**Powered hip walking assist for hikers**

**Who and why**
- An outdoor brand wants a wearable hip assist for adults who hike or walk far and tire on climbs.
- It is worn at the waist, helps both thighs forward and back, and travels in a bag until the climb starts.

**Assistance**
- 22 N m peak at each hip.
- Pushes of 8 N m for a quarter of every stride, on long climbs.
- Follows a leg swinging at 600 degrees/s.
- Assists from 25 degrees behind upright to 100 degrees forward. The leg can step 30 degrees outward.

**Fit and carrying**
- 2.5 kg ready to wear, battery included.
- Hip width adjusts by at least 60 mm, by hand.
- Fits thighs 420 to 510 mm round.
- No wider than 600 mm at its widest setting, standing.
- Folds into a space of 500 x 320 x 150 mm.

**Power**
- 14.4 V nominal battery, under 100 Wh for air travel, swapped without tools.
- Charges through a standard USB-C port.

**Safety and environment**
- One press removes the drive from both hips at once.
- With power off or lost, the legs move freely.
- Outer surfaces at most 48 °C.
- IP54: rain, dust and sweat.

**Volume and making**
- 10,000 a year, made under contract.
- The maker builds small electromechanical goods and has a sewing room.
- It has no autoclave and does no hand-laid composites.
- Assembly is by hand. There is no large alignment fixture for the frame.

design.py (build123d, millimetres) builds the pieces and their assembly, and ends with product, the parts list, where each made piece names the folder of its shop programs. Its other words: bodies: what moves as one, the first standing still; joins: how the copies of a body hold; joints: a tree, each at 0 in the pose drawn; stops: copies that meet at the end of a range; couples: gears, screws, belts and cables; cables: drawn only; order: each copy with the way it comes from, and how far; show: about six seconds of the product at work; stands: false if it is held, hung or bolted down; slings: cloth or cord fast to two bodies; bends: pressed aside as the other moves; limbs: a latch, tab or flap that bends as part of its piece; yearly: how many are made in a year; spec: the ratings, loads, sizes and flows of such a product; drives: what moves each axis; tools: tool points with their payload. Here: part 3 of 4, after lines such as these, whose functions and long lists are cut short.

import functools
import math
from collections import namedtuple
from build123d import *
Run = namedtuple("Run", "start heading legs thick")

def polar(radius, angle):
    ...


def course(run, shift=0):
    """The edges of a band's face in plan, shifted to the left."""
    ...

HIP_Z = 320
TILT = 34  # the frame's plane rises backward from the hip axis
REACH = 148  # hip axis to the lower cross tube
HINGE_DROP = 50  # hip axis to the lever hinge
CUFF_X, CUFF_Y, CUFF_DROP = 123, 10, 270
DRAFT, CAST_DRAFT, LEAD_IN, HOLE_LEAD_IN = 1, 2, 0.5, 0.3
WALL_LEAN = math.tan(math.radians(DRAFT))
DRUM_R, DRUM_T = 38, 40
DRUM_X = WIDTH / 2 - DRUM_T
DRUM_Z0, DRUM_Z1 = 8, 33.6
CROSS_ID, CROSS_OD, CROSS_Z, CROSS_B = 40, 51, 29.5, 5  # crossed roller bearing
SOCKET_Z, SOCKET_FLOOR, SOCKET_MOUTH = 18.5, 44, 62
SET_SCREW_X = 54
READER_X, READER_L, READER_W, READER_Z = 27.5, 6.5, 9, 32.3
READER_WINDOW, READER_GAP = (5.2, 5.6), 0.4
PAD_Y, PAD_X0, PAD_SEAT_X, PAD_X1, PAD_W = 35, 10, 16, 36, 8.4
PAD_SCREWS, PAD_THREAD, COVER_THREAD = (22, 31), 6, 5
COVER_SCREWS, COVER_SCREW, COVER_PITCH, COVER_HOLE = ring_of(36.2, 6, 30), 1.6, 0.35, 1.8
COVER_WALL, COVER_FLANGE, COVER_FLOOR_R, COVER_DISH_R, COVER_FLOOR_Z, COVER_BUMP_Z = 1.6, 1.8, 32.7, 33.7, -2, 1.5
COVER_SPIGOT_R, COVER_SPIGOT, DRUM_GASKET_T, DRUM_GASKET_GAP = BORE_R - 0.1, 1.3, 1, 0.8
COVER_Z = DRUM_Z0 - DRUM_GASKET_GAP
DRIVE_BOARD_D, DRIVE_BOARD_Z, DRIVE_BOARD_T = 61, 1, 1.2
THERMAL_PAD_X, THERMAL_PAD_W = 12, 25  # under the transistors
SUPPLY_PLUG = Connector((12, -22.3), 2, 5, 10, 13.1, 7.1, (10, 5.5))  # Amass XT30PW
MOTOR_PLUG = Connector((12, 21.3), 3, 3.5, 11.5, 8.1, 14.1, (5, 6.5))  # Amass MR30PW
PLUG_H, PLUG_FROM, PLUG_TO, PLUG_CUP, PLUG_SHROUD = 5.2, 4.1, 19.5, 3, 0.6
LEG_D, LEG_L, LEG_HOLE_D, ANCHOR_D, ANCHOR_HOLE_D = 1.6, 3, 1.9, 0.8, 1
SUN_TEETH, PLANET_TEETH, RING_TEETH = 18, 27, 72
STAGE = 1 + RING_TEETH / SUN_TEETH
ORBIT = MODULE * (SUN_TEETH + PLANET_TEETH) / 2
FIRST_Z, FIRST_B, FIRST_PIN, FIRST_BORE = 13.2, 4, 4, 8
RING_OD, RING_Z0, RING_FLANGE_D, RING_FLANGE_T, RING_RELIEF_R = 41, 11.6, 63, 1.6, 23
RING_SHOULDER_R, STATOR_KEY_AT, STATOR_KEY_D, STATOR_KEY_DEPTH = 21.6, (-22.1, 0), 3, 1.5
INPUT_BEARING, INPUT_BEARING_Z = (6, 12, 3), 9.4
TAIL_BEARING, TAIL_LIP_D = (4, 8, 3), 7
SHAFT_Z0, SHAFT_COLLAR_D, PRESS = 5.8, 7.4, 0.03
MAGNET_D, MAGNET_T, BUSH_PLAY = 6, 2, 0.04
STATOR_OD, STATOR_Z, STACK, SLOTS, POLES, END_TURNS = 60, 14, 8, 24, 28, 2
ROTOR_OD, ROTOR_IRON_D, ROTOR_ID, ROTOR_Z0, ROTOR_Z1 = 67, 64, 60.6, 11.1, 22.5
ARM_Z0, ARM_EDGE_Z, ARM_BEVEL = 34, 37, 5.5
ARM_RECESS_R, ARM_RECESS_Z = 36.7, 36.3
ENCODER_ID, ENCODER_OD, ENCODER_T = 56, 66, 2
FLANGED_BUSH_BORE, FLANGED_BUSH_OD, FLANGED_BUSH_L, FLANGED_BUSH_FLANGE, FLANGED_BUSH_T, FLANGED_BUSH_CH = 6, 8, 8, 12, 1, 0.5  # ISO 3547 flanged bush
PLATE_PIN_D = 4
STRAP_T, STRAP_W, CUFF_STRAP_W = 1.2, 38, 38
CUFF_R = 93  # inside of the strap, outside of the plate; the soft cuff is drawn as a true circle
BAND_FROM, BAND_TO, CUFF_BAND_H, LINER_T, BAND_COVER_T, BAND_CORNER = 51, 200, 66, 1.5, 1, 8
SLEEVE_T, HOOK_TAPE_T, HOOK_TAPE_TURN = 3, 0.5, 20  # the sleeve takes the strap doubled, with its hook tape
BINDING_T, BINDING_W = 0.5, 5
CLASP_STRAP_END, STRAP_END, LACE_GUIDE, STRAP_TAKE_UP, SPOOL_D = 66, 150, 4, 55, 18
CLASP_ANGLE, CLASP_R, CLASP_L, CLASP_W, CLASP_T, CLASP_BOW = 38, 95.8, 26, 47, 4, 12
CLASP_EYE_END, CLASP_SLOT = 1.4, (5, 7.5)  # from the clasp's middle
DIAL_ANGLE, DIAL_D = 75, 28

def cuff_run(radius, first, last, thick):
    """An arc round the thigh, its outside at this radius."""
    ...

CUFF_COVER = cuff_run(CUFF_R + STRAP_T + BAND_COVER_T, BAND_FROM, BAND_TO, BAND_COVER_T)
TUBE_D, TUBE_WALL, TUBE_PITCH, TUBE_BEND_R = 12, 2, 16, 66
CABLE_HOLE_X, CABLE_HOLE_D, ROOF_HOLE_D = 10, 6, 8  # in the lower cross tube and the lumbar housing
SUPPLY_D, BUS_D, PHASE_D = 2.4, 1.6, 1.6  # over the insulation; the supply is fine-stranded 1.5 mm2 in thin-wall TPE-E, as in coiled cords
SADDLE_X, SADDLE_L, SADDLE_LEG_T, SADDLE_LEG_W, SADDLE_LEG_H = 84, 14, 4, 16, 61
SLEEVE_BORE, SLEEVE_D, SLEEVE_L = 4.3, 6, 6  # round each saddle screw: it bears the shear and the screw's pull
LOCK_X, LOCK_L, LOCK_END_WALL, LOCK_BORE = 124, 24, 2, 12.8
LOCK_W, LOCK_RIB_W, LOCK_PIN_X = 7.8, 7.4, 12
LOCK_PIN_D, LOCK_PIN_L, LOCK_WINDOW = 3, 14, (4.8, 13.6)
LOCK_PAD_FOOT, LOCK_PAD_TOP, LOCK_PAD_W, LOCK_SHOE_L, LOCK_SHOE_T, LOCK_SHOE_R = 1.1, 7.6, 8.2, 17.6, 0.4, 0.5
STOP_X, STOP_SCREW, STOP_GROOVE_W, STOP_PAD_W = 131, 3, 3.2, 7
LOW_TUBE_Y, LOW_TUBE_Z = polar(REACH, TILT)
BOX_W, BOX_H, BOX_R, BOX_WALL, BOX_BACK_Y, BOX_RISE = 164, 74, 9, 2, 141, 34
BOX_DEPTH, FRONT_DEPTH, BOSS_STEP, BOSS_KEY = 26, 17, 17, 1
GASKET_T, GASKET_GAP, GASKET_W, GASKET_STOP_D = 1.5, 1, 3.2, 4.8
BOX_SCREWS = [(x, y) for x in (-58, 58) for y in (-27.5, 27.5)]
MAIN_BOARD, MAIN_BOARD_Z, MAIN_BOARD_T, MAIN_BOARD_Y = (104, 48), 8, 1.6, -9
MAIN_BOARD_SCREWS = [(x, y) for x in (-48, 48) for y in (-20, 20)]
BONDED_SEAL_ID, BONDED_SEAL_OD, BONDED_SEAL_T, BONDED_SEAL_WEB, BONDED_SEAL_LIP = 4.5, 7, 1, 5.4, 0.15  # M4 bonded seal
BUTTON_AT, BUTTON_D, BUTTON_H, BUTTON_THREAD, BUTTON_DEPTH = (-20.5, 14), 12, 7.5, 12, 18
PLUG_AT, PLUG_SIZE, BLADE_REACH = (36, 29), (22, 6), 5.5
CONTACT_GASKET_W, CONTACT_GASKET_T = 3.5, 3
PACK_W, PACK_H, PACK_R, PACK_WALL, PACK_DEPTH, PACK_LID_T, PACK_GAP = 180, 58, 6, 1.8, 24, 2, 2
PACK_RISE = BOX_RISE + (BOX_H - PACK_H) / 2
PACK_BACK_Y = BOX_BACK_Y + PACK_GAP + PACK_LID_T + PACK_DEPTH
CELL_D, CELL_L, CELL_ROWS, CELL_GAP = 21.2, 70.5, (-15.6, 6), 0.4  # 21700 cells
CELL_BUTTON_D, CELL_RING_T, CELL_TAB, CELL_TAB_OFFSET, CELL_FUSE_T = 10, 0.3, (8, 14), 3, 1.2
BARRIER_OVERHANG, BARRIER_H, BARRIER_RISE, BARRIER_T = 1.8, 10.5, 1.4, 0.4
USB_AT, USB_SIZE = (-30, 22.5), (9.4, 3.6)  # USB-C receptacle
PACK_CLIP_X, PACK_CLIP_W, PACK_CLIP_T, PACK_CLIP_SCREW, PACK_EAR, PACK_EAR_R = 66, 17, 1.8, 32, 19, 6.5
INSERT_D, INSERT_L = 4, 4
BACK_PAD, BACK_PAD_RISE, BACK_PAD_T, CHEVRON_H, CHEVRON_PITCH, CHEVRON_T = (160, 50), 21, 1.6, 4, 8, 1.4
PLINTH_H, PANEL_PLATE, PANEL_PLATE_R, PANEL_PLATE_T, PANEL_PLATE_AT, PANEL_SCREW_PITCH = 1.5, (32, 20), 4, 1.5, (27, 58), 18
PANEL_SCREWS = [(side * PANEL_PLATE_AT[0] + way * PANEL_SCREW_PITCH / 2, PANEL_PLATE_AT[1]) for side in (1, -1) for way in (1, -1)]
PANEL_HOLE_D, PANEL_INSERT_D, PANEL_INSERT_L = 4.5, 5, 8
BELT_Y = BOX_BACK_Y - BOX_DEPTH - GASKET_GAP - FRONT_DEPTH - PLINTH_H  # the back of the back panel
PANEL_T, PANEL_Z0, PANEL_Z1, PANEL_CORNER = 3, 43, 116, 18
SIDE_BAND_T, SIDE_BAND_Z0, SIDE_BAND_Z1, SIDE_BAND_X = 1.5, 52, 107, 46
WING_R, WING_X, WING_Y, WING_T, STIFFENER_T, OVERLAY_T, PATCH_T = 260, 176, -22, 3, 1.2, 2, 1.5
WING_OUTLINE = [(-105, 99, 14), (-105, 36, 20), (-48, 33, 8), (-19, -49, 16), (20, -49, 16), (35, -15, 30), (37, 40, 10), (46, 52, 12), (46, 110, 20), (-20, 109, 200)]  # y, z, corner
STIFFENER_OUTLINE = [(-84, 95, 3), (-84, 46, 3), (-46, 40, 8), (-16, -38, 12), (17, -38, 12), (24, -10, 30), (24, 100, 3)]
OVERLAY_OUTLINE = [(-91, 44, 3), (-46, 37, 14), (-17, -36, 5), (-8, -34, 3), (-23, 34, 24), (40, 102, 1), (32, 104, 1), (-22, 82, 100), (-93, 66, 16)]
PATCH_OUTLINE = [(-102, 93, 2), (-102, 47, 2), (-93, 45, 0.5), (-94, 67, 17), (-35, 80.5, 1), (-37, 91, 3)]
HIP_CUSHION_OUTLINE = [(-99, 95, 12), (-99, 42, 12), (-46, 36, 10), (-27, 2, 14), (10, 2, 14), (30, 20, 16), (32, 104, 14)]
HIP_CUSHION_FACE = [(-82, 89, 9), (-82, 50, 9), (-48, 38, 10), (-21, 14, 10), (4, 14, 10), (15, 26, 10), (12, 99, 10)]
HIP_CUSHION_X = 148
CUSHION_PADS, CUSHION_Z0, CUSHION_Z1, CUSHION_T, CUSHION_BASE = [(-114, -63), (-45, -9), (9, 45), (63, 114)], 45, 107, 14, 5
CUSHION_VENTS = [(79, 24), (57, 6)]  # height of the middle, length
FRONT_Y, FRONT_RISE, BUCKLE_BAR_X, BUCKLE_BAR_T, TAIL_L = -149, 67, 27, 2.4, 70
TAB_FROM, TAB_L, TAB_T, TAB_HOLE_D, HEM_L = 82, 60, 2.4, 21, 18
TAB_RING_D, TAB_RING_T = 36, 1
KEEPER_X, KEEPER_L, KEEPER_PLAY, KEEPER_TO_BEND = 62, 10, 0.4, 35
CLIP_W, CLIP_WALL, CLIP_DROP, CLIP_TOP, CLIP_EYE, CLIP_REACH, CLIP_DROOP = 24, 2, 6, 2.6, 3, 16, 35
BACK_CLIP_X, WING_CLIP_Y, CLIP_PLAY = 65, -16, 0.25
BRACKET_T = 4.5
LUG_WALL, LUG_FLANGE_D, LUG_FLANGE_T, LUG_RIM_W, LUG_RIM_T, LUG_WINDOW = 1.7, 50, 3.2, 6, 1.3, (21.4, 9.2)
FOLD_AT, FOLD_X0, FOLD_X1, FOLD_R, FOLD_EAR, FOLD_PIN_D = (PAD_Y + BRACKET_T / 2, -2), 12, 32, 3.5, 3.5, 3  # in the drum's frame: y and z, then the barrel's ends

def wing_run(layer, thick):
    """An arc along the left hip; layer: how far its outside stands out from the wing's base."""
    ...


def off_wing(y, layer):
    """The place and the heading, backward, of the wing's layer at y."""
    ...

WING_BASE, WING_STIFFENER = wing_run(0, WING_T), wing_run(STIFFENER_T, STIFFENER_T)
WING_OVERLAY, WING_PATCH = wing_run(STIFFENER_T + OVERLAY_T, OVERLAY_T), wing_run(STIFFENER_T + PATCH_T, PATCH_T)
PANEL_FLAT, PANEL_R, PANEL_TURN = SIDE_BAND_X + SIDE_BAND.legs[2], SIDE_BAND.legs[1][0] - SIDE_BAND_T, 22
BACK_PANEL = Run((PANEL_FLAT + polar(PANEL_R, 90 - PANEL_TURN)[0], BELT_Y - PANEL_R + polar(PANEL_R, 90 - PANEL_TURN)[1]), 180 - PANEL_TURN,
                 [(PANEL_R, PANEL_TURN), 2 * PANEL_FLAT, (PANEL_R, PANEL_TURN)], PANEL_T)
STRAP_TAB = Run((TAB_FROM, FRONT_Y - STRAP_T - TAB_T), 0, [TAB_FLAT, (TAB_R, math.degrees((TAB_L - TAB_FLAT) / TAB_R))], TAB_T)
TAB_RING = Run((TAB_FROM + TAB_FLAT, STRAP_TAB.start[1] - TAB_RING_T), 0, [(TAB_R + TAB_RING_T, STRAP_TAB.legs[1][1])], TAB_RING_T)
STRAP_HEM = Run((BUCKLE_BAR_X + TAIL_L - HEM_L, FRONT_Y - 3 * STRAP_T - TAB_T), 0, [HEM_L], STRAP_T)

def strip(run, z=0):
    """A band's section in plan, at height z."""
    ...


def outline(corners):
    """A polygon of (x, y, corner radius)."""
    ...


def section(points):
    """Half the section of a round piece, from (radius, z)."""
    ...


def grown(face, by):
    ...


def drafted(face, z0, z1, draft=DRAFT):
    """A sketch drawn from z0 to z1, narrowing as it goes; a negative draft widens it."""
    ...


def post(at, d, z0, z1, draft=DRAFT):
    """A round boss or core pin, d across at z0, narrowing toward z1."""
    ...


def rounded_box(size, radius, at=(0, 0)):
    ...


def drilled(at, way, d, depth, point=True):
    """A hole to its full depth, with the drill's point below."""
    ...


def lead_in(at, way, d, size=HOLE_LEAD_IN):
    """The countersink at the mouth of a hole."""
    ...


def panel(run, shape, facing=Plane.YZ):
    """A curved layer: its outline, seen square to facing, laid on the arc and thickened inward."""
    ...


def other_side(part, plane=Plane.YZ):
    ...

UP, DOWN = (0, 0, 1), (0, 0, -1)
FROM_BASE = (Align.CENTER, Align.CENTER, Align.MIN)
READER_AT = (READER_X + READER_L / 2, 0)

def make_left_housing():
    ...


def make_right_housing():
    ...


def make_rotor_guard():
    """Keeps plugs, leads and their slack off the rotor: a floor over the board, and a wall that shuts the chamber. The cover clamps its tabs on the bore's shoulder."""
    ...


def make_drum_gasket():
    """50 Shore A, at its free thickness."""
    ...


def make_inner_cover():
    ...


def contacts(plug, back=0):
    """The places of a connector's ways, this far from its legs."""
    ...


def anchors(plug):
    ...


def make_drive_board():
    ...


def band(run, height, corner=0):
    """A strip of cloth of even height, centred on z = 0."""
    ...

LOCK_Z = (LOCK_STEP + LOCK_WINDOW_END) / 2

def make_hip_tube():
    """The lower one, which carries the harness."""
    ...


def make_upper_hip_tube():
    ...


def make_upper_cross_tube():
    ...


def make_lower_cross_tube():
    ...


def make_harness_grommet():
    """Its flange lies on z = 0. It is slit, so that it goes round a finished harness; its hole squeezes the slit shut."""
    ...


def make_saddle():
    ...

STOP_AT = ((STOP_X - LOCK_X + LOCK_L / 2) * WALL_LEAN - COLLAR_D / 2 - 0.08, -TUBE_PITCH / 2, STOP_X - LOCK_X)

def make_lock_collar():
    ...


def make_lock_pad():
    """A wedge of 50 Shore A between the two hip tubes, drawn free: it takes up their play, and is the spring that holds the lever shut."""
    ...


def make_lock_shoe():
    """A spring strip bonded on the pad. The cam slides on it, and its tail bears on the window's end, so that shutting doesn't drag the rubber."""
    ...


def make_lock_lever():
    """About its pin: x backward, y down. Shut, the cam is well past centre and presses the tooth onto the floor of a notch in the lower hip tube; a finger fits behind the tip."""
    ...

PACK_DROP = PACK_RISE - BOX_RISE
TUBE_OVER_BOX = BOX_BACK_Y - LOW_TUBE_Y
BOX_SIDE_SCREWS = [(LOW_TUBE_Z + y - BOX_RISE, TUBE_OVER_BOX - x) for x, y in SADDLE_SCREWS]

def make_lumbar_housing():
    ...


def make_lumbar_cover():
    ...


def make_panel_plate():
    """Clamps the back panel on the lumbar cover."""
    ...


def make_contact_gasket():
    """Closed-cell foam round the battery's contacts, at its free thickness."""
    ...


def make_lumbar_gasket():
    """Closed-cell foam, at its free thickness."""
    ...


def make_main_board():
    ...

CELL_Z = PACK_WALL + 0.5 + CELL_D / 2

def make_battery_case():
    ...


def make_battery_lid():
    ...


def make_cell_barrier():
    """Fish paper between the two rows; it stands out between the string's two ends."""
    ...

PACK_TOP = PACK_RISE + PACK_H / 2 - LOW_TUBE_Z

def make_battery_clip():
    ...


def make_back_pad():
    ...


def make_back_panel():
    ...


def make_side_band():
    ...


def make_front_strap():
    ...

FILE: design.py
def tab_facing():
    """On the strap tab's face, at the middle of its finger hole."""
    curve = course(STRAP_TAB)[1]
    place = 1 - STRAP_W / 2 / curve.length
    return Plane(curve @ place, x_dir=curve % place, z_dir=(curve % place).cross(Vector(UP)))


def make_tab_ring():
    """The raised rim round the finger hole."""
    rim = Face(Wire.make_circle(TAB_RING_D / 2), [Wire.make_circle(TAB_HOLE_D / 2)])
    return panel(TAB_RING, rim, tab_facing().offset(-TAB_RING_D / 2))


def make_strap_tab():
    """The pull tab on the strap's tail, with its finger ring."""
    (flat, curve), facing = course(STRAP_TAB), tab_facing()
    with BuildSketch(facing) as ring:
        Circle(STRAP_W / 2)
        Rectangle(TAB_L, STRAP_W, align=(Align.MAX, Align.CENTER))
        Circle(TAB_HOLE_D / 2, mode=Mode.SUBTRACT)
    outside = Face.extrude(Pos(0, 0, -STRAP_W) * curve, (0, 0, 2 * STRAP_W)) & extrude(ring.sketch, STRAP_W, both=True)
    with BuildPart() as tab:
        extrude(strip(STRAP_TAB._replace(legs=[flat.length])), STRAP_W / 2, both=True)
        add(Solid.thicken(outside.faces()[0], -TAB_T, normal_override=facing.z_dir))
    return tab.part


def make_strap_hem():
    """The patch on the strap's tail through which the tab is sewn."""
    return band(STRAP_HEM, STRAP_W)


LUG_AT = Vector((FOLD_X0 + FOLD_X1) / 2, FOLD_AT[0]).rotate(Axis.Z, TILT)  # the middle of the folding hinge: y and z
LUG_RAY = Vector(DRUM_X + FOLD_AT[1] - WING_X + WING_R, LUG_AT.X - WING_Y)  # from the axis of the wing's arc
LUG_STAND = LUG_RAY.length - WING_R + WING_T
LUG_TILT, LUG_TURN = polar(math.degrees(math.atan2(LUG_RAY.Y, LUG_RAY.X)), TILT)


def lug_window():
    return Pos(LUG_AT) * Rot(0, 0, TILT) * rounded_box(LUG_WINDOW, 1)


def make_left_wing():
    return panel(WING_BASE, outline(WING_OUTLINE) - lug_window())


def make_right_wing():
    return other_side(make_left_wing())


def make_left_stiffener():
    return panel(WING_STIFFENER, outline(STIFFENER_OUTLINE) - lug_window())


def make_right_stiffener():
    return other_side(make_left_stiffener())


def make_left_overlay():
    return panel(WING_OVERLAY, outline(OVERLAY_OUTLINE))


def make_right_overlay():
    return other_side(make_left_overlay())


def make_left_strap_patch():
    return panel(WING_PATCH, outline(PATCH_OUTLINE))


def make_right_strap_patch():
    return other_side(make_left_strap_patch())


def inside_wing(depth=0):
    """The room within the left wing's arc."""
    return Solid.make_cylinder(WING_R - WING_T - depth, HIP_Z, Plane((WING_X - WING_R, WING_Y, -HIP_Z / 2), x_dir=(-1, 0, 0), z_dir=UP))


@functools.cache
def make_left_hip_cushion():
    """Bevelled all round, from its foot on the wing to its face."""
    foot, face = outline(HIP_CUSHION_OUTLINE), outline(HIP_CUSHION_FACE)
    with BuildPart() as cushion:
        rows = [(WING_X, grown(foot, 0.8)), (HIP_CUSHION_X + 13, foot), (HIP_CUSHION_X + 1.5, grown(face, 3.5)), (HIP_CUSHION_X, face)]
        loft([Plane.YZ.offset(x) * row for x, row in rows], ruled=True)
        add(inside_wing(), mode=Mode.INTERSECT)
        over_lug = Plane((DRUM_X + FOLD_AT[1], LUG_AT.X, LUG_AT.Y), z_dir=LUG_RAY)
        add(over_lug * post((0, 0), LUG_FLANGE_D + 1, -LUG_STAND - LUG_FLANGE_T - 0.2, 0, -10), mode=Mode.SUBTRACT)
    return cushion.part


def make_right_hip_cushion():
    return other_side(make_left_hip_cushion())


def make_lumbar_cushion():
    """Four pads on a thin base, with vents between them; z runs forward from the back panel."""
    middle, height = (CUSHION_Z0 + CUSHION_Z1) / 2, CUSHION_Z1 - CUSHION_Z0
    with BuildPart() as cushion:
        add(drafted(rounded_box((2 * CUSHION_PADS[-1][0] + 20, height + 1), 4, (0, middle)), 0, CUSHION_BASE, 3))
        for x0, x1 in CUSHION_PADS:
            foot = outline([(x, y, 16 if abs(x) > PANEL_FLAT else 9) for x, y in ((x0, CUSHION_Z0), (x1, CUSHION_Z0), (x1, CUSHION_Z1), (x0, CUSHION_Z1))])
            loft([Pos(0, 0, z) * grown(foot, -inset) for z, inset in ((0, 0), (CUSHION_T - 5, 1))])
            loft([Pos(0, 0, CUSHION_T - drop) * grown(foot, -inset) for drop, inset in ((5, 1), (2, 2.2), (0.5, 4), (0, 6))])
        for left, right in zip(CUSHION_PADS, CUSHION_PADS[1:]):
            for y, length in CUSHION_VENTS:
                add(drafted(rounded_box((12, length), 2, ((left[1] + right[0]) / 2, y)), 0, CUSHION_BASE, -3), mode=Mode.SUBTRACT)
        for side in (1, -1):  # room for the panel plates and their screws
            add(drafted(grown(rounded_box(PANEL_PLATE, PANEL_PLATE_R, (side * PANEL_PLATE_AT[0], PANEL_PLATE_AT[1])), 0.5), 0, PANEL_PLATE_T, 3), mode=Mode.SUBTRACT)
        add([post(at, 9, 0, PANEL_PLATE_T + 2.5, 3) for at in PANEL_SCREWS], mode=Mode.SUBTRACT)
        extrude(Plane.XZ.offset(-HIP_Z) * Pos(0, BELT_Y - PANEL_T) * Rot(180, 0, 0) * strip(BACK_PANEL._replace(thick=PANEL_T)), HIP_Z, both=True, mode=Mode.SUBTRACT)
        extrude(Plane.XZ.offset(-HIP_Z) * Pos(0, BELT_Y - PANEL_T) * Rot(180, 0, 0) * strip(BACK_PANEL._replace(thick=-10)), HIP_Z, both=True, mode=Mode.SUBTRACT)
    return cushion.part


CLIP_HALF = PANEL_T / 2 + BINDING_T + CLIP_PLAY + CLIP_WALL
CLIP_FALL = (CLIP_REACH + 1 - CLIP_HALF) * math.tan(math.radians(CLIP_DROOP))

def make_belt_clip():
    """Grips the belt's upper edge; its drooping eye takes a shoulder strap. x runs along the edge, y outward."""
    half, hole = CLIP_W / 2, CLIP_W / 2 - CLIP_EYE
    with BuildPart() as clip:
        with BuildSketch(Plane.YZ):
            add(outline([(-CLIP_HALF, 0, 0), (CLIP_HALF, 0, 0), (CLIP_REACH + 1, -CLIP_FALL, 0), (CLIP_REACH + 1, CLIP_TOP + 0.4 - CLIP_FALL, 0), (CLIP_HALF + 0.6, CLIP_TOP, 2), (0.06 - CLIP_HALF, CLIP_TOP, 1.2)]))
        extrude(amount=CLIP_W, both=True)
        add(drafted(outline([(-half, -CLIP_REACH, 0), (half, -CLIP_REACH, 0), (half, CLIP_REACH, 11), (-half, CLIP_REACH, 11)]), -CLIP_FALL, CLIP_TOP + 1), mode=Mode.INTERSECT)
        add(drafted(outline([(-hole, CLIP_HALF + 1.5, 1), (hole, CLIP_HALF + 1.5, 1), (hole, CLIP_REACH - CLIP_EYE, 6), (-hole, CLIP_REACH - CLIP_EYE, 6)]), -CLIP_FALL, CLIP_TOP + 1, -DRAFT), mode=Mode.SUBTRACT)
        for side in (1, -1):
            add(drafted(rounded_box((CLIP_W - 2, CLIP_WALL + 0.2), 0.6, (0, side * (CLIP_HALF - (CLIP_WALL + 0.2) / 2))), 0, -CLIP_DROP))
    return clip.part


def wing_bracket_casting():
    """About the folding hinge, which lies along x; y runs outward. Turned over it serves the other side."""
    reach, ends = SOCKET_Z - FOLD_AT[1], (FOLD_X0 - 0.2 - FOLD_EAR, FOLD_X1 + 0.2 + FOLD_EAR)
    plan = outline([(ends[0], FOLD_R + 0.6, 0.5), (ends[1], FOLD_R + 0.6, 0.5), (PAD_X1, 12, 5), (PAD_X1, reach + 5, 4.5), (PAD_SCREWS[0] - 4.5, reach + 5, 4.5), (PAD_SCREWS[0] - 4.5, FOLD_R + 3.5, 2), (ends[0], FOLD_R + 3.5, 1)])
    with BuildPart() as bracket:
        for way in (1, -1):
            add(drafted(plan, 0, way * BRACKET_T / 2, 3))
        for x in (ends[0] + FOLD_EAR / 2, ends[1] - FOLD_EAR / 2):
            with BuildPart():
                for way in (1, -1):
                    add(drafted(rounded_box((FOLD_EAR, 20), 0, (x, 0)), 0, way * FOLD_R * 2, 2))
                with BuildSketch(Plane.YZ):
                    add(outline([(-FOLD_R, -FOLD_R, FOLD_R - 0.1), (2, -FOLD_R, 3), (FOLD_R + 3.5, -1, 0), (FOLD_R + 3.5, 1, 0), (2, FOLD_R, 3), (-FOLD_R, FOLD_R, FOLD_R - 0.1)]))
                extrude(amount=DRUM_T, mode=Mode.INTERSECT)
    return bracket.part


def make_wing_bracket():
    with BuildPart() as bracket:
        add(wing_bracket_casting())
        with Locations(*[(x, SOCKET_Z - FOLD_AT[1]) for x in PAD_SCREWS]):
            Hole(3.4 / 2)
        add(drilled((0, 0, 0), (1, 0, 0), FOLD_PIN_D - 0.02, DRUM_T), mode=Mode.SUBTRACT)
        add(lead_in((FOLD_X0 - 0.2 - FOLD_EAR, 0, 0), (1, 0, 0), FOLD_PIN_D), mode=Mode.SUBTRACT)
    return bracket.part


LUG_FLANGE = Rot(0, LUG_TILT, 0) * Pos(0, 0, -LUG_STAND)
LUG_RIM_Z = -LUG_FLANGE_D ** 2 / 8 / (WING_R - WING_T) - LUG_RIM_T


def lug_core():
    return drafted(rounded_box((FOLD_X1 - FOLD_X0 - 2 * LUG_WALL, 2 * (FOLD_R - LUG_WALL)), 0.8), -LUG_STAND - 2 * LUG_FLANGE_T, 0.2 - FOLD_R)


def lug_bore(way):
    """Half the pin's bore, widening from the middle."""
    return Plane((0, 0, 0), z_dir=(way, 0, 0)) * post((0, 0), FOLD_PIN_D + 0.2, 0, LUG_FLANGE_D, -0.6)


def make_wing_lug():
    """About the folding pin; z runs outward. The barrel passes through wing and stiffener; the broad flange bears on the wing's inside, and is sewn all round its thin rim."""
    length, foot, rim = FOLD_X1 - FOLD_X0, -LUG_STAND - LUG_FLANGE_T / 2, LUG_FLANGE_D / 2
    with BuildPart() as lug:
        with BuildSketch(Plane.YZ):
            add(outline([(-FOLD_R - 0.3, foot, 0), (FOLD_R + 0.3, foot, 0), (FOLD_R - 0.1, FOLD_R - 0.1, FOLD_R - 0.3), (0.1 - FOLD_R, FOLD_R - 0.1, FOLD_R - 0.3)]))
        extrude(amount=length, both=True)
        add(drafted(rounded_box((length + 0.2, length), 0), foot, 2 * FOLD_R), mode=Mode.INTERSECT)
        flange = section([(0, 0), (rim / 4, 0), (rim - 0.15, LUG_RIM_Z + LUG_RIM_T), (rim, LUG_RIM_Z), (rim - LUG_RIM_W, LUG_RIM_Z), (rim / 2, -LUG_FLANGE_T), (0, -LUG_FLANGE_T)])
        add(LUG_FLANGE * Solid.revolve(flange, 360, Axis.Z))
        add([lug_core(), lug_bore(1), lug_bore(-1)], mode=Mode.SUBTRACT)
    return lug.part


# ---- Bought parts
def sleeve(bore, outside, z0, z1):
    with BuildPart() as ring:
        revolve(section([(bore / 2, z0), (outside / 2, z0), (outside / 2, z1), (bore / 2, z1)]), Axis.Z)
    return ring.part


def screw(d, length, head, key):
    """head: its half section above the shank, as (radius, z); key: the socket across flats."""
    top = head[-1][1]
    with BuildPart() as body:
        revolve(section([(0, -length), (0.4 * d, -length), (d / 2, 0.12 * d - length), (d / 2, head[0][1]), *head, (0, top)]), Axis.Z)
        with BuildSketch(Plane.XY.offset(top)):
            RegularPolygon(key / 2, 6, major_radius=False)
        extrude(amount=-0.35 * d, mode=Mode.SUBTRACT)
    return body.part


def cap_screw(d, length, head_d, key):
    return screw(d, length, [(head_d / 2, 0), (head_d / 2, 0.9 * d), (0.46 * head_d, d)], key)


def button_screw(d, length, key):
    return screw(d, length, [(0.95 * d, 0), (0.95 * d, 0.08 * d), (0.85 * d, 0.24 * d), (0.66 * d, 0.43 * d), (0.4 * d, 0.55 * d)], key)


def tapping_screw(d, length):
    return screw(d, length, [(0.95 * d, 0), (0.95 * d, 0.48 * d), (0.62 * d, 0.83 * d)], 0.6 * d)


def set_screw(d, length, key):
    return screw(d, length, [(d / 2, -0.1), (d / 2 - 0.1, 0)], key)


def nut(d, flats, height):
    with BuildPart() as body:
        with BuildSketch():
            RegularPolygon(flats / 2, 6, major_radius=False)
        extrude(amount=height)
        Hole(d / 2)
    return body.part


def lock_nut(d, flats, height, overall):
    with BuildPart() as body:
        add(nut(d, flats, height))
        add(post((0, 0), flats - 0.4, height, overall, 15))
        Hole(d / 2)
    return body.part


def dowel(d, length):
    with BuildPart() as pin:
        Cylinder(d / 2, length, align=FROM_BASE)
        chamfer(pin.edges().filter_by(GeomType.CIRCLE), 0.08 * d)
    return pin.part


def bearing_rings(bore, outside, width):
    """The inner and the outer ring."""
    split = bore + 0.42 * (outside - bore)
    return sleeve(bore, split, 0, width), sleeve(split + 0.1, outside, 0, width)


def make_hinge_bush():
    with BuildPart() as bush:
        with Locations((0, 0, FLANGED_BUSH_T - FLANGED_BUSH_L)):
            Cylinder(FLANGED_BUSH_OD / 2, FLANGED_BUSH_L, align=(Align.CENTER, Align.CENTER, Align.MIN))
        chamfer(bush.edges().filter_by(GeomType.CIRCLE).sort_by(Axis.Z)[0], FLANGED_BUSH_CH, FLANGED_BUSH_CH * math.tan(math.radians(30)), reference=bush.faces().filter_by(GeomType.CYLINDER)[0])
        Cylinder(FLANGED_BUSH_FLANGE / 2, FLANGED_BUSH_T, align=(Align.CENTER, Align.CENTER, Align.MIN))
        Cylinder(FLANGED_BUSH_BORE / 2, 3 * FLANGED_BUSH_L, mode=Mode.SUBTRACT)
        rims = bush.edges().filter_by(GeomType.CIRCLE)
        chamfer(rims.group_by(Axis.Z)[-1].sort_by(SortBy.RADIUS)[0], 0.3 * FLANGED_BUSH_T)
        fillet(rims.group_by(Axis.Z)[-1].sort_by(SortBy.RADIUS)[-1], 0.2 * FLANGED_BUSH_T)
    return bush.part


def make_planet_bush():
    """Sold oversize, to s7; the mandrel that presses it in sizes its bore to this running fit."""
    with BuildPart() as bush:
        add(sleeve(FIRST_PIN + BUSH_PLAY, FIRST_BORE + PRESS, 0, FIRST_B))
        chamfer(bush.edges().filter_by(GeomType.CIRCLE), 0.2)
    return bush.part


def make_bonded_seal_lip():
    """Free, it stands out on both sides of its steel ring."""
    r, w, t, lip = BONDED_SEAL_ID / 2, BONDED_SEAL_WEB / 2 - 0.01, BONDED_SEAL_T, BONDED_SEAL_LIP
    with BuildPart() as seal:
        revolve(section([(r, 0.3 * t), (r + (w - r) / 4, -lip), ((r + w) / 2, -lip), (w, 0), (w, t), ((r + w) / 2, t + lip), (r + (w - r) / 4, t + lip), (r, 0.7 * t)]), Axis.Z)
    return seal.part


def make_plate_pin():
    """Its knurled end bites into the plate's outer cheek."""
    with BuildPart() as pin:
        add(dowel(PLATE_PIN_D, 40))
        add(drilled((0, 0, 30.5), UP, PLATE_PIN_D + 0.1, 9, point=False))
    return pin.part


def make_thermal_pad():
    with BuildPart() as pad:
        with BuildSketch(Plane.XY.offset(COVER_FLOOR_Z + COVER_WALL)):
            Circle(DRIVE_BOARD_D / 2 - 0.5)
            with Locations((THERMAL_PAD_X, 0)):
                Rectangle(DRUM_R, THERMAL_PAD_W, align=(Align.MIN, Align.CENTER), mode=Mode.INTERSECT)
        extrude(amount=DRIVE_BOARD_Z - COVER_FLOOR_Z - COVER_WALL)
    return pad.part


def make_stator_stack():
    with BuildPart() as stack:
        with BuildSketch(Plane.XY.offset(STATOR_Z)):
            Circle(STATOR_OD / 2)
            Circle(STATOR_OD / 2 - 1, mode=Mode.SUBTRACT)
            with PolarLocations(STATOR_OD / 2, SLOTS, 180 / SLOTS):
                Rectangle(4, 1.6, mode=Mode.SUBTRACT)
            with PolarLocations((STATOR_OD + RING_OD) / 4, SLOTS):
                Rectangle((STATOR_OD - RING_OD) / 2 - 1, 2.6)
            Circle(RING_OD / 2 + 1.8)
            Circle(RING_OD / 2 + 0.03, mode=Mode.SUBTRACT)
        extrude(amount=STACK)
        with BuildSketch(Plane.XY.offset(STATOR_Z + STACK)):  # the key on its end insulator
            with Locations(STATOR_KEY_AT):
                Circle(STATOR_KEY_D / 2 - 0.1)
            Circle(RING_OD / 2 + 1.8, mode=Mode.INTERSECT)
        extrude(amount=STATOR_KEY_DEPTH - 0.3)
    return stack.part


def make_windings():
    with BuildPart() as coils:
        add(sleeve(RING_OD + 4.2, STATOR_OD - 2.6, STATOR_Z - END_TURNS, STATOR_Z + STACK + END_TURNS))
        with Locations((0, 0, STATOR_Z + STACK / 2)):
            with PolarLocations(STATOR_OD / 2 - 5, SLOTS):
                Box(10, 2.6, STACK, mode=Mode.SUBTRACT)
            with PolarLocations(STATOR_OD / 2 - 1.5, SLOTS, 180 / SLOTS):
                Box(10, 0.6, 2 * STACK, mode=Mode.SUBTRACT)
    return coils.part


def make_rotor_ring():
    with BuildPart() as rotor:
        add(sleeve(ROTOR_ID, ROTOR_IRON_D, STATOR_Z - 0.5, ROTOR_Z1))
        with Locations((0, 0, STATOR_Z)):
            with PolarLocations(ROTOR_ID / 2, POLES):
                Box(6, 1, 3 * STACK, mode=Mode.SUBTRACT)
        add(sleeve(ROTOR_IRON_D, ROTOR_OD, ROTOR_Z0, ROTOR_Z1))
    return rotor.part


def block(length, width, z0, z1, at=(0, 0), corner=0):
    with BuildPart() as body:
        extrude(Pos(0, 0, z0) * rounded_box((length, width), corner, at), z1 - z0)
    return body.part


def make_encoder_reader():
    """Its body seats in the housing's pocket, and its chip looks through the window at both tracks of the ring."""
    with BuildPart() as reader:
        add(block(READER_L - 0.9, READER_W - 1, READER_Z - 3, READER_Z, READER_AT, 1))
        add(block(READER_WINDOW[0] - 0.4, READER_WINDOW[1] - 0.4, READER_Z, ARM_RECESS_Z - ENCODER_T - READER_GAP, READER_AT, 0.8))
    return reader.part


def connector_half(plug, end):
    """From the mating face to this end, on the board. The nose, whose two bevels are the key, stands out of one half and is a hollow in the other."""
    (x, y), w, h = plug.at, plug.width / 2 - PLUG_SHROUD, PLUG_H - PLUG_SHROUD
    key = outline([(y + dy, z, 0) for dy, z in ((-w, PLUG_SHROUD), (w - 1, PLUG_SHROUD), (w, PLUG_SHROUD + 1), (w, h - 1), (w - 1, h), (-w, h))])
    hollow = (plug.nose - plug.face) * (end - plug.face) > 0
    with BuildPart() as half:
        add(block(abs(end - plug.face), plug.width, 0, PLUG_H, (x - (end + plug.face) / 2, y)))
        extrude(Plane.YZ.offset(x - plug.face) * key, plug.face - plug.nose, mode=Mode.SUBTRACT if hollow else Mode.ADD)
    return half.part


def board_socket(plug):
    with BuildPart() as socket:
        add(connector_half(plug, PLUG_FROM))
        for x, y in contacts(plug):
            add([drilled((x, y, PLUG_H / 2), (-1, 0, 0), LEG_D - 0.1, PLUG_FROM + 1, point=False), post((x, y), LEG_D, -LEG_L, (PLUG_H + LEG_D) / 2 + 0.1, 0.1)])
        for at in anchors(plug):
            add([block(2, 1.8, 0, PLUG_H / 2, at), drilled((*at, 0), DOWN, ANCHOR_D, LEG_L - 1, point=False)])
    return socket.part


def lead_plug(plug):
    """With its solder cups, which are sleeved."""
    with BuildPart() as body:
        add(connector_half(plug, PLUG_TO))
        add([drilled((*at, PLUG_H / 2), (-1, 0, 0), SUPPLY_D + 0.4, PLUG_CUP, point=False) for at in contacts(plug, PLUG_TO)])
    return body.part


BUCKLE_W, BUCKLE_T, BUCKLE_END = 44, 9, BUCKLE_BAR_X + 5.5


def buckle_end():
    """The strap's bar and the frame round it; x runs away from the middle, z forward."""
    with BuildPart() as end:
        extrude(rounded_box((BUCKLE_END - 19, BUCKLE_W), 3, ((BUCKLE_END + 19) / 2, 0)), 3, both=True)
        with Locations((BUCKLE_BAR_X + 4, 0)):
            Box(15, STRAP_W + 1, BUCKLE_T, mode=Mode.SUBTRACT)
        extrude(Plane.XZ * rounded_box((5.4, BUCKLE_BAR_T), BUCKLE_BAR_T / 2 - 0.01, (BUCKLE_BAR_X + 1.5, 0)), BUCKLE_W / 2 - 1, both=True)
    return end.part


def make_buckle_socket():
    with BuildPart() as socket:
        add(buckle_end(), rotation=(0, 0, 180))
        Box(2 * 20, BUCKLE_W - 2, BUCKLE_T)
        chamfer(socket.edges().filter_by(Axis.Y).filter_by(lambda e: abs(abs(e.center().Z) - BUCKLE_T / 2) < 1e-3), 1.4)
        with Locations((17.5, 0)):
            Box(7, BUCKLE_W, BUCKLE_T, mode=Mode.SUBTRACT)
        with Locations((1, 0)):
            Box(30, BUCKLE_W - 7, BUCKLE_T - 3, mode=Mode.SUBTRACT)
        with Locations((-2, 0)):  # the windows at which the prongs are pressed
            Box(20, BUCKLE_W, BUCKLE_T - 3, mode=Mode.SUBTRACT)
    return socket.part


def make_buckle_plug():
    with BuildPart() as plug:
        add(buckle_end())
        add(block(6, BUCKLE_W - 2, -4, 4, (17.2, 0)))
        for side in (1, -1):
            prong = [(15, 14.5, 0), (15, 18.3, 0), (7.8, 18.3, 0), (7.8, 24.5, 1), (-8, 24.5, 3), (-11.5, 17, 1), (-6, 14.5, 0)]
            extrude(outline([(x, side * y, r) for x, y, r in prong]), BUCKLE_T / 2 - 1.7, both=True)
    return plug.part


def make_keeper():
    """A loose loop, captive between buckle and wing. Tail, hem and tab run through it, so the buckle lets out 46 a side and takes in 100."""
    inside = (3 * STRAP_T + TAB_T + KEEPER_PLAY, STRAP_W + KEEPER_PLAY)
    with BuildPart() as keeper:
        with BuildSketch(Pos(-(STRAP_T + KEEPER_PLAY) / 2, 0)):
            RectangleRounded(inside[0] + 2.8, inside[1] + 2.8, 1.8)
            Rectangle(*inside, mode=Mode.SUBTRACT)
        extrude(amount=KEEPER_L / 2, both=True)
    return keeper.part


def make_lace_guide():
    """Sewn on the cuff strap's end, it runs in the cuff's sleeve."""
    return band(cuff_run(CUFF_R + STRAP_T - 0.1, STRAP_END - LACE_GUIDE, STRAP_END, SLEEVE_T - 0.2), CUFF_STRAP_W)


def make_left_binding():
    """Tape folded round the wing's edge."""
    edge = outline(WING_OUTLINE)
    with BuildPart() as tape:
        add(panel(wing_run(BINDING_T, WING_T + 2 * BINDING_T), grown(edge, BINDING_T) - grown(edge, -BINDING_W)))
        add(panel(WING_BASE, edge), mode=Mode.SUBTRACT)
    return tape.part


def swollen(run, around, beyond):
    """A run that ends in arcs, thicker by around on each face and longer by beyond at each end."""
    radius, legs = run.legs[0][0], [(leg[0] + around, leg[1]) if isinstance(leg, tuple) else leg for leg in run.legs]
    more = math.degrees(beyond / radius)
    for end in (0, -1):
        legs[end] = (legs[end][0], legs[end][1] + more)
    start = Vector(run.start) + Vector(polar(radius, run.heading + 90)) + Vector(polar(radius + around, run.heading - 90 - more))
    return Run(start, run.heading - more, legs, run.thick + 2 * around)


def binding(run, height, corner):
    """Tape folded round the edge of a band."""
    with BuildPart() as tape:
        add(band(swollen(run, BINDING_T, BINDING_T), height + 2 * BINDING_T, corner + BINDING_T))
        add(band(run, height, corner), mode=Mode.SUBTRACT)
        add(band(swollen(run, 2 * BINDING_T, -BINDING_W), height - 2 * BINDING_W, corner - BINDING_W), mode=Mode.SUBTRACT)
    return tape.part


def make_cuff_binding():
    """One along each edge; they end at the straps."""
    with BuildPart() as tape:
        add(binding(CUFF_COVER._replace(thick=BAND_COVER_T + SLEEVE_T + LINER_T), CUFF_BAND_H, BAND_CORNER))
        split(bisect_by=Plane.XY.offset(CUFF_STRAP_W / 2 + 0.5))
    return tape.part


def cord(points, d):
    with BuildPart() as line:
        with BuildLine() as path:
            Spline(*points)
        with BuildSketch(Plane(path.line @ 0, z_dir=path.line % 0)):
            Circle(d / 2)
        sweep(path=path.line)
    return line.part


def make_pull_cord():
    """Two strands from the knot to the grip; x runs away from the clasp."""
    with BuildPart() as pull:
        add(drilled((0, 0, 0), (1, 0, 0), 5.5, 5, point=False))
        add([cord([(3, 0, side * 1.2), (11, 0, side * 2.6), (20, 0, side * 5.5)], 2.2) for side in (1, -1)])
    return pull.part


def make_pull_grip():
    with BuildPart() as grip:
        add(cord([(19, 0, 5.1), (25, 0, 6.8), (30, 0, 4.5), (32, 0, 0), (30, 0, -4.5), (25, 0, -6.8), (19, 0, -5.1)], 3.8))
        add(make_pull_cord(), mode=Mode.SUBTRACT)
    return grip.part


DIAL_SEAT, DIAL_KNOB_H = 5, 7


def make_dial_base():
    """The collar, sewn on the cuff; z runs outward from the band's face."""
    band_r = CUFF_R + STRAP_T + BAND_COVER_T
    with BuildPart() as base:
        revolve(section([(0, -3), (20, -3), (20, -0.6), (18.5, 1.8), (16.5, 3), (15.5, DIAL_SEAT), (10.1, DIAL_SEAT), (10.1, 1.5), (0, 1.5)]), Axis.Z)
        with Locations((0, 0, -band_r)):
            Cylinder(band_r, 50, rotation=(90, 0, 0), mode=Mode.SUBTRACT)
    return base.part


def make_dial_knob():
    with BuildPart() as knob:
        revolve(section([(0, 1.6), (10, 1.6), (10, DIAL_SEAT + 0.2), (DIAL_D / 2, DIAL_SEAT + 0.2), (DIAL_D / 2, DIAL_SEAT + DIAL_KNOB_H - 1.5), (DIAL_D / 2 - 2, DIAL_SEAT + DIAL_KNOB_H), (0, DIAL_SEAT + DIAL_KNOB_H + 0.5)]), Axis.Z)
        with PolarLocations(DIAL_D / 2 + 8, 6):
            Cylinder(9, 4 * DIAL_KNOB_H, mode=Mode.SUBTRACT)
    return knob.part


def make_button():
    """Sealed, with a light ring; its body passes through the wall at z < 0, and its dome stands out beyond the saddle's screws."""
    r = BUTTON_D / 2
    with BuildPart() as button:
        revolve(Plane.XZ * outline([(0, -BUTTON_DEPTH, 0), (r - 1, -BUTTON_DEPTH, 0), (r - 1, -BUTTON_THREAD, 0), (r, -BUTTON_THREAD, 0), (r, 0, 0), (r + 1.5, 0, 0), (r + 1.5, 3, 1),
                                    (r - 0.5, 3, 0), (r - 0.5, BUTTON_H, 2.5), (0, BUTTON_H, 0)]), Axis.Z)
    return button.part


def make_cell():
    """Its plus button is at the top."""
    with BuildPart() as cell:
        Cylinder(CELL_D / 2, CELL_L - CELL_RING_T, align=FROM_BASE)
        chamfer(cell.edges().filter_by(GeomType.CIRCLE), 0.3)
        Cylinder(CELL_BUTTON_D / 2, CELL_L, align=FROM_BASE)
    return cell.part


def make_pack_plug():
    with BuildPart() as plug:
        add(block(PLUG_SIZE[0], PLUG_SIZE[1], 0, BOX_WALL, corner=1))
        add(block(PLUG_SIZE[0] + 4, PLUG_SIZE[1] + 3, BOX_WALL, BOX_WALL + 5))
        with GridLocations(4, 1, 5, 1):
            Box(0.8, 3.5, PACK_GAP + BLADE_REACH, align=(Align.CENTER, Align.CENTER, Align.MAX))
    return plug.part


def make_pack_socket():
    with BuildPart() as socket:
        add(block(PLUG_SIZE[0], PLUG_SIZE[1], 0, PACK_LID_T, corner=1))
        add(block(PLUG_SIZE[0] + 4, PLUG_SIZE[1] + 1, -7, 0))
        with GridLocations(4, 1, 5, 1):
            Box(0.8, 3.7, 8.5, mode=Mode.SUBTRACT)
    return socket.part


def make_protection_module():
    """4S protection and USB-C charger; the receptacle points to -z."""
    with BuildPart() as module:
        add(block(70, 1.2, PACK_WALL, 19, (8, -2.4)))
        add(block(8.9, 3.2, 0.2, 8, corner=1.5))
        add([block(*USB_SIZE, 0.8, PACK_WALL, corner=1.6), block(USB_SIZE[0] + 3, USB_SIZE[1] + 2.4, PACK_WALL, PACK_WALL + 1, corner=2)])  # its sealing collar
        add(block(56, 3.4, 7, 18, (10, -0.2)))
        add(block(8.3, 2.6, 0, 6.5, corner=1.2), mode=Mode.SUBTRACT)
    return module.part


# ---- Places, left then right
SIDES = {"left": 1, "right": -1}
BACK, ABOVE = Vector(0, *polar(1, TILT)), Vector(0, *polar(1, TILT + 90))
HIP = Pos(0, 0, HIP_Z)
FRAME = HIP * Rot(TILT, 0, 0)
BOX = Pos(0, BOX_BACK_Y, HIP_Z + BOX_RISE) * Rot(90, 0, 0)
PACK = Pos(0, PACK_BACK_Y, HIP_Z + PACK_RISE) * Rot(90, 0, 0)
BUCKLE = Pos(0, FRONT_Y - STRAP_T - BUCKLE_BAR_T / 2, HIP_Z + FRONT_RISE) * Rot(90, 0, 0)
ROOF_Y = BOX_H / 2 - BOX_WALL - (BOX_DEPTH - TUBE_OVER_BOX) * WALL_LEAN


def place(at, x_dir=None, z_dir=UP):
    return Location(Plane(at, x_dir=x_dir, z_dir=z_dir))


def turned_over(side):
    return Rot(0, 90 - 90 * side, 0)


def drum(side):
    return place((side * DRUM_X, 0, HIP_Z), BACK, (side, 0, 0))


def arm(side):
    return place((side * DRUM_X, 0, HIP_Z), (0, side, 0), (side, 0, 0))


def hinge(side):
    return arm(side) * Pos(0, -HINGE_DROP, ARM_Z0)


def cuff(side):
    return Pos(side * CUFF_X, CUFF_Y, HIP_Z - CUFF_DROP) * turned_over(side)


def cuff_edges(side):
    return [cuff(side), cuff(side) * Rot(0, 0, BAND_FROM + BAND_TO) * Rot(0, 180, 0)]


def on_cuff(side, angle, radius):
    return cuff(side) * place((*polar(radius, angle - 90), 0), (*polar(1, angle), 0), (*polar(1, angle - 90), 0))


def dial(side):
    return on_cuff(side, DIAL_ANGLE, CUFF_R + STRAP_T + BAND_COVER_T)


def clasp(side):
    return on_cuff(side, CLASP_ANGLE, CLASP_R)


def pull(side):
    return clasp(side) * Pos((CLASP_EYE_END + CLASP_SLOT[0]) / 2, 0, CLASP_T / 2) * Rot(0, -90, 0) * Rot(90, 0, 0)


def drive_board_top(side):
    return drum(side) * Pos(0, 0, DRIVE_BOARD_Z + DRIVE_BOARD_T)


def lock(side):
    return FRAME * place((side * LOCK_X, REACH, TUBE_PITCH / 2), (0, 1, 0), (side, 0, 0))


def lock_pin(side):
    return FRAME * place((side * (LOCK_X + LOCK_Z), REACH + LOCK_PIN_X, TUBE_PITCH / 2), (0, 1, 0), (-1, 0, 0))


def fold(side):
    return drum(side) * Pos(0, side * FOLD_AT[0], FOLD_AT[1])


def on_tube(x):
    return place((x, LOW_TUBE_Y, HIP_Z + LOW_TUBE_Z), (0, 1, 0), (1, 0, 0))


def on_pad(side, x, lift):
    return drum(side) * place((x, side * (PAD_Y + lift), SOCKET_Z), z_dir=(0, side, 0))


def on_box_side(side, y, z, out):
    """out: how far outside the wall's outer face."""
    return BOX * place((side * (BOX_W / 2 - (BOX_DEPTH - z) * WALL_LEAN + out), y, z), z_dir=(side, 0, 0))


def inside_box(side):
    """On the wall's inner face, at the saddle's screws."""
    return [on_box_side(side, y, z, -BOX_WALL - 0.04) * FLIP for y, z in BOX_SIDE_SCREWS]


def grommets(side):
    """Through the lumbar housing's roof into the cross tube, and in the lower hip tube's end in the drum."""
    return [BOX * place((side * CABLE_HOLE_X, ROOF_Y, TUBE_OVER_BOX), (-side, 0, 0), (0, -1, 0)), drum(side) * place((SOCKET_FLOOR, 0, SOCKET_Z), UP, (-1, 0, 0))]


def on_wing_top(side):
    x, heading = off_wing(WING_CLIP_Y, -(WING_T + CLIP_PLAY) / 2)
    return Pos(side * x, WING_CLIP_Y, HIP_Z + WING_OUTLINE[-1][1] + BINDING_T + CLIP_PLAY / 2) * Rot(0, 0, side * (heading - 180))


def carrier_angle(side, stage):
    """Of the output (0), the first carrier (1) and the rotor (2), in the drum's frame."""
    return side * (90 - TILT) * STAGE ** stage


def geared(side, stage, z=0):
    return drum(side) * Pos(0, 0, z) * Rot(0, 0, carrier_angle(side, stage))


def planets(side, stage, z):
    spin = -carrier_angle(side, stage) * RING_TEETH / PLANET_TEETH
    return [geared(side, stage, z) * Rot(0, 0, 120 * k) * Pos(ORBIT, 0) * Rot(0, 0, spin) for k in range(3)]


def both(where):
    """Each side's places in one list."""
    return [at for side in SIDES.values() for at in (where(side) if isinstance(where(side), list) else [where(side)])]


def across(length):
    """Lays a pin along x, its middle at the origin."""
    return Rot(0, 90, 0) * Pos(0, 0, -length / 2)


FLIP = Rot(180, 0, 0)
CELL_X = (CELL_L + CELL_GAP) / 2
CELLS = [PACK * Pos(x, y, CELL_Z) * turned_over(plus) * across(CELL_L) for y, plus in zip(CELL_ROWS, (-1, 1)) for x in (-CELL_X, CELL_X)]
CELL_TABS = [PACK * Pos(x, y, CELL_Z) * Rot(turn, 0, 0) * across(CELL_GAP) for x, turns in ((0, (45, 45)), (-2 * CELL_X, (-90, 90))) for y, turn in zip(CELL_ROWS, turns)]
PANEL_FACE = HIP * Pos(0, BELT_Y - PANEL_T) * Rot(90, 0, 0)

if __name__ == "__main__":
    def at(places, piece):
        return [p * piece for p in (both(places) if callable(places) else places)]

    cross_inner, cross_outer = bearing_rings(CROSS_ID, CROSS_OD, CROSS_B)
    input_inner, input_outer = bearing_rings(*INPUT_BEARING)
    tail_inner, tail_outer = bearing_rings(*TAIL_BEARING)
    assembly = Compound(children=[
        FRAME * Pos(0, REACH, TUBE_PITCH) * make_upper_cross_tube(),  # Upper cross tube-1
        FRAME * Pos(0, REACH) * make_lower_cross_tube(),  # Lower cross tube-1
        *at(lambda s: on_tube(s * SADDLE_X), make_saddle()),  # Saddle
        *at(lock, make_lock_collar()),  # Lock collar
        *at(lock, make_lock_pad()),  # Lock pad
        *at(lambda s: lock_pin(s) * place((LOCK_PAD_TOP - LOCK_PIN_X, LOCK_SHOE_L / 2 - LOCK_WINDOW[1], 0), (0, 1, 0), (1, 0, 0)), make_lock_shoe()),  # Lock shoe
        *at(lock_pin, make_lock_lever()),  # Lock lever
        *at(lambda s: lock(s) * Pos(LOCK_PIN_X, 0, LOCK_L / 2 - LOCK_PIN_L), dowel(LOCK_PIN_D, LOCK_PIN_L)),  # Lock pin
        *at(lambda s: FRAME * turned_over(s), make_hip_tube()),  # Hip tube
        *at(lambda s: FRAME * Pos(0, 0, TUBE_PITCH) * turned_over(s), make_upper_hip_tube()),  # Upper hip tube
        *at(lambda s: lock(s) * place(STOP_AT, z_dir=(-1, 0, 0)), button_screw(STOP_SCREW, 4, 2)),  # Stop screw
        BOX * make_lumbar_housing(),  # Lumbar housing-1
        BOX * Pos(0, 0, BOX_DEPTH - (GASKET_T - GASKET_GAP) / 2) * make_lumbar_gasket(),  # Lumbar gasket-1
        BOX * Pos(0, 0, BOX_DEPTH + GASKET_GAP + FRONT_DEPTH) * turned_over(-1) * make_lumbar_cover(),  # Lumbar cover-1
        *at([BOX * Pos(*p, BOX_DEPTH + GASKET_GAP + BOSS_KEY + BOX_WALL) for p in BOX_SCREWS], tapping_screw(2.9, 9.5)),  # Lumbar screw
        *at(lambda s: [BOX * place((s * (SADDLE_X + SADDLE_LEG_T / 2), y, z), z_dir=(s, 0, 0)) for y, z in BOX_SIDE_SCREWS], button_screw(4, 14, 2.5)),  # Saddle screw
        *at(inside_box, sleeve(SLEEVE_BORE, SLEEVE_D, -SLEEVE_L, 0)),  # Saddle sleeve
        *at(inside_box, sleeve(BONDED_SEAL_WEB, BONDED_SEAL_OD, 0, BONDED_SEAL_T)),  # Bonded seal ring
        *at(inside_box, make_bonded_seal_lip()),  # Bonded seal lip
        *at(lambda s: [p * Pos(0, 0, BONDED_SEAL_T) for p in inside_box(s)], lock_nut(4, 7, 3.2, 5)),  # Saddle nut
        *at(grommets, make_harness_grommet()),  # Harness grommet
        BOX * Pos(0, MAIN_BOARD_Y, MAIN_BOARD_Z) * make_main_board(),  # Main board-1
        *at([BOX * Pos(x, y + MAIN_BOARD_Y, MAIN_BOARD_Z + MAIN_BOARD_T) for x, y in MAIN_BOARD_SCREWS], tapping_screw(2.2, 6.5)),  # Main board screw
        on_box_side(-1, *BUTTON_AT, 0.1) * make_button(),  # Button-1
        on_box_side(-1, *BUTTON_AT, -BOX_WALL - 0.1) * FLIP * nut(BUTTON_D, 14, 3),  # Button nut-1
        BOX * Pos(PLUG_AT) * make_pack_plug(),  # Battery plug-1
        BOX * Pos(*PLUG_AT, -CONTACT_GASKET_T) * make_contact_gasket(),  # Contact gasket-1
        PACK * make_battery_case(),  # Battery case-1
        PACK * Pos(0, 0, PACK_DEPTH) * make_battery_lid(),  # Battery lid-1
        PACK * Pos(PLUG_AT[0], PLUG_AT[1] - PACK_DROP, PACK_DEPTH) * make_pack_socket(),  # Battery socket-1
        *at(CELLS, make_cell()),  # Cell
        *at(CELLS, sleeve(CELL_BUTTON_D + 1.5, CELL_D - 0.6, CELL_L - CELL_RING_T, CELL_L)),  # Insulating ring

        PACK * Pos(0, sum(CELL_ROWS) / 2 + BARRIER_T / 2, CELL_Z) * Rot(90, 0, 0) * make_cell_barrier(),  # Cell barrier-1
        *at(CELL_TABS, block(*CELL_TAB, 0, CELL_GAP, (0, CELL_TAB_OFFSET), 2)),  # Cell tab
        CELL_TABS[2] * block(CELL_TAB[0] - 2, CELL_TAB[1] - 2, -CELL_FUSE_T, 0, (0, CELL_TAB_OFFSET)),  # Pack fuse-1
        PACK * Pos(2 * CELL_X, sum(CELL_ROWS) / 2, CELL_Z) * across(CELL_GAP) * block(10, 32, 0, CELL_GAP),  # Cell bridge-1
        PACK * Pos(USB_AT) * make_protection_module(),  # Protection module-1
        *at(lambda s: on_tube(s * PACK_CLIP_X), make_battery_clip()),  # Battery clip
        *at(lambda s: on_tube(s * PACK_CLIP_X) * Pos(PACK_CLIP_SCREW, PACK_TOP + 2.5) * Rot(-90, 0, 0), button_screw(3, 6, 2)),  # Battery clip screw
        *at(lambda s: on_tube(s * PACK_CLIP_X) * Pos(PACK_CLIP_SCREW, PACK_TOP - 0.25) * Rot(-90, 0, 0), sleeve(3, INSERT_D, -INSERT_L, 0)),  # Battery clip insert
        Pos(0, BELT_Y + PLINTH_H, HIP_Z + BACK_PAD_RISE) * Rot(90, 0, 0) * make_back_pad(),  # Back pad-1
        HIP * Pos(0, 0, (PANEL_Z0 + PANEL_Z1) / 2) * make_back_panel(),  # Back panel-1
        HIP * Pos(0, 0, (PANEL_Z0 + PANEL_Z1) / 2) * binding(BACK_PANEL, PANEL_Z1 - PANEL_Z0, PANEL_CORNER),  # Panel binding-1
        *at([PANEL_FACE * Pos(*p, -PANEL_T) for p in PANEL_SCREWS], sleeve(4, PANEL_INSERT_D, -PANEL_INSERT_L, 0)),  # Panel insert
        *at(lambda s: PANEL_FACE * Pos(s * PANEL_PLATE_AT[0], PANEL_PLATE_AT[1]), make_panel_plate()),  # Panel plate
        *at([PANEL_FACE * Pos(*p, PANEL_PLATE_T) for p in PANEL_SCREWS], button_screw(4, 10, 2.5)),  # Panel screw
        PANEL_FACE * make_lumbar_cushion(),  # Lumbar cushion-1
        *at(lambda s: HIP * Pos(0, 0, (SIDE_BAND_Z0 + SIDE_BAND_Z1) / 2) * turned_over(s), make_side_band()),  # Side band
        *at(lambda s: [HIP * Pos(s * BACK_CLIP_X, BELT_Y - PANEL_T / 2, PANEL_Z1 + BINDING_T), on_wing_top(s)], make_belt_clip()),  # Belt clip
        HIP * make_left_wing(),  # Left wing-1
        HIP * make_right_wing(),  # Right wing-1
        HIP * make_left_binding(),  # Left binding-1
        HIP * other_side(make_left_binding()),  # Right binding-1
        HIP * make_left_stiffener(),  # Left stiffener-1
        HIP * make_right_stiffener(),  # Right stiffener-1
        HIP * make_left_overlay(),  # Left overlay-1
        HIP * make_right_overlay(),  # Right overlay-1
        HIP * make_left_strap_patch(),  # Left strap patch-1
        HIP * make_right_strap_patch(),  # Right strap patch-1
        HIP * make_left_hip_cushion(),  # Left hip cushion-1
        HIP * make_right_hip_cushion(),  # Right hip cushion-1
        *at(lambda s: fold(s) * Pos((FOLD_X0 + FOLD_X1) / 2, 0) * Rot(s * LUG_TURN, 0, 0), make_wing_lug()),  # Wing lug
        *at(lambda s: fold(s) * Rot(90, 0, 0), make_wing_bracket()),  # Wing bracket
        *at(lambda s: fold(s) * Pos((FOLD_X0 + FOLD_X1) / 2, 0) * across(28), dowel(FOLD_PIN_D, 28)),  # Folding pin
        *at(lambda s: [on_pad(s, x, BRACKET_T) for x in PAD_SCREWS], sleeve(3.2, 7, 0, 0.5)),  # Bracket washer
        *at(lambda s: [on_pad(s, x, BRACKET_T + 0.5) for x in PAD_SCREWS], button_screw(3, 10, 2)),  # Bracket screw
        *at(lambda s: HIP * Pos(0, 0, FRONT_RISE) * turned_over(s), make_front_strap()),  # Front strap
        *at(lambda s: HIP * Pos(0, 0, FRONT_RISE) * turned_over(s), make_strap_tab()),  # Strap tab
        *at(lambda s: HIP * Pos(0, 0, FRONT_RISE) * turned_over(s), make_tab_ring()),  # Tab ring
        *at(lambda s: HIP * Pos(0, 0, FRONT_RISE) * turned_over(s), make_strap_hem()),  # Strap hem
        *at(lambda s: BUCKLE * Pos(s * KEEPER_X, 0) * Rot(0, 90, 0), make_keeper()),  # Keeper
        BUCKLE * make_buckle_socket(),  # Buckle socket-1
        BUCKLE * make_buckle_plug(),  # Buckle plug-1
        drum(1) * make_left_housing(),  # Left housing-1
        drum(-1) * make_right_housing(),  # Right housing-1
        *at(lambda s: [drum(s) * Pos(SET_SCREW_X, s * y, SOCKET_Z - TUBE_D / 2 - 3) * FLIP for y in (0, TUBE_PITCH)], set_screw(3, 3, 1.5)),  # Tube set screw
        *at(drum, make_inner_cover()),  # Inner cover
        *at(drum, make_rotor_guard()),  # Rotor guard
        *at(lambda s: drum(s) * Pos(0, 0, (COVER_Z + DRUM_Z0 - DRUM_GASKET_T) / 2), make_drum_gasket()),  # Drum gasket
        *at(lambda s: [drum(s) * Pos(*p, COVER_Z - COVER_FLANGE) * FLIP for p in COVER_SCREWS], cap_screw(COVER_SCREW, 6, 3, 1.5)),  # Cover screw
        *at(drum, make_thermal_pad()),  # Thermal pad
        *at(lambda s: drum(s) * Pos(0, 0, DRIVE_BOARD_Z), make_drive_board()),  # Drive board
        *at(drive_board_top, board_socket(SUPPLY_PLUG)),  # Supply socket
        *at(drive_board_top, lead_plug(SUPPLY_PLUG)),  # Supply plug
        *at(drive_board_top, board_socket(MOTOR_PLUG)),  # Phase socket
        *at(drive_board_top, lead_plug(MOTOR_PLUG)),  # Phase plug
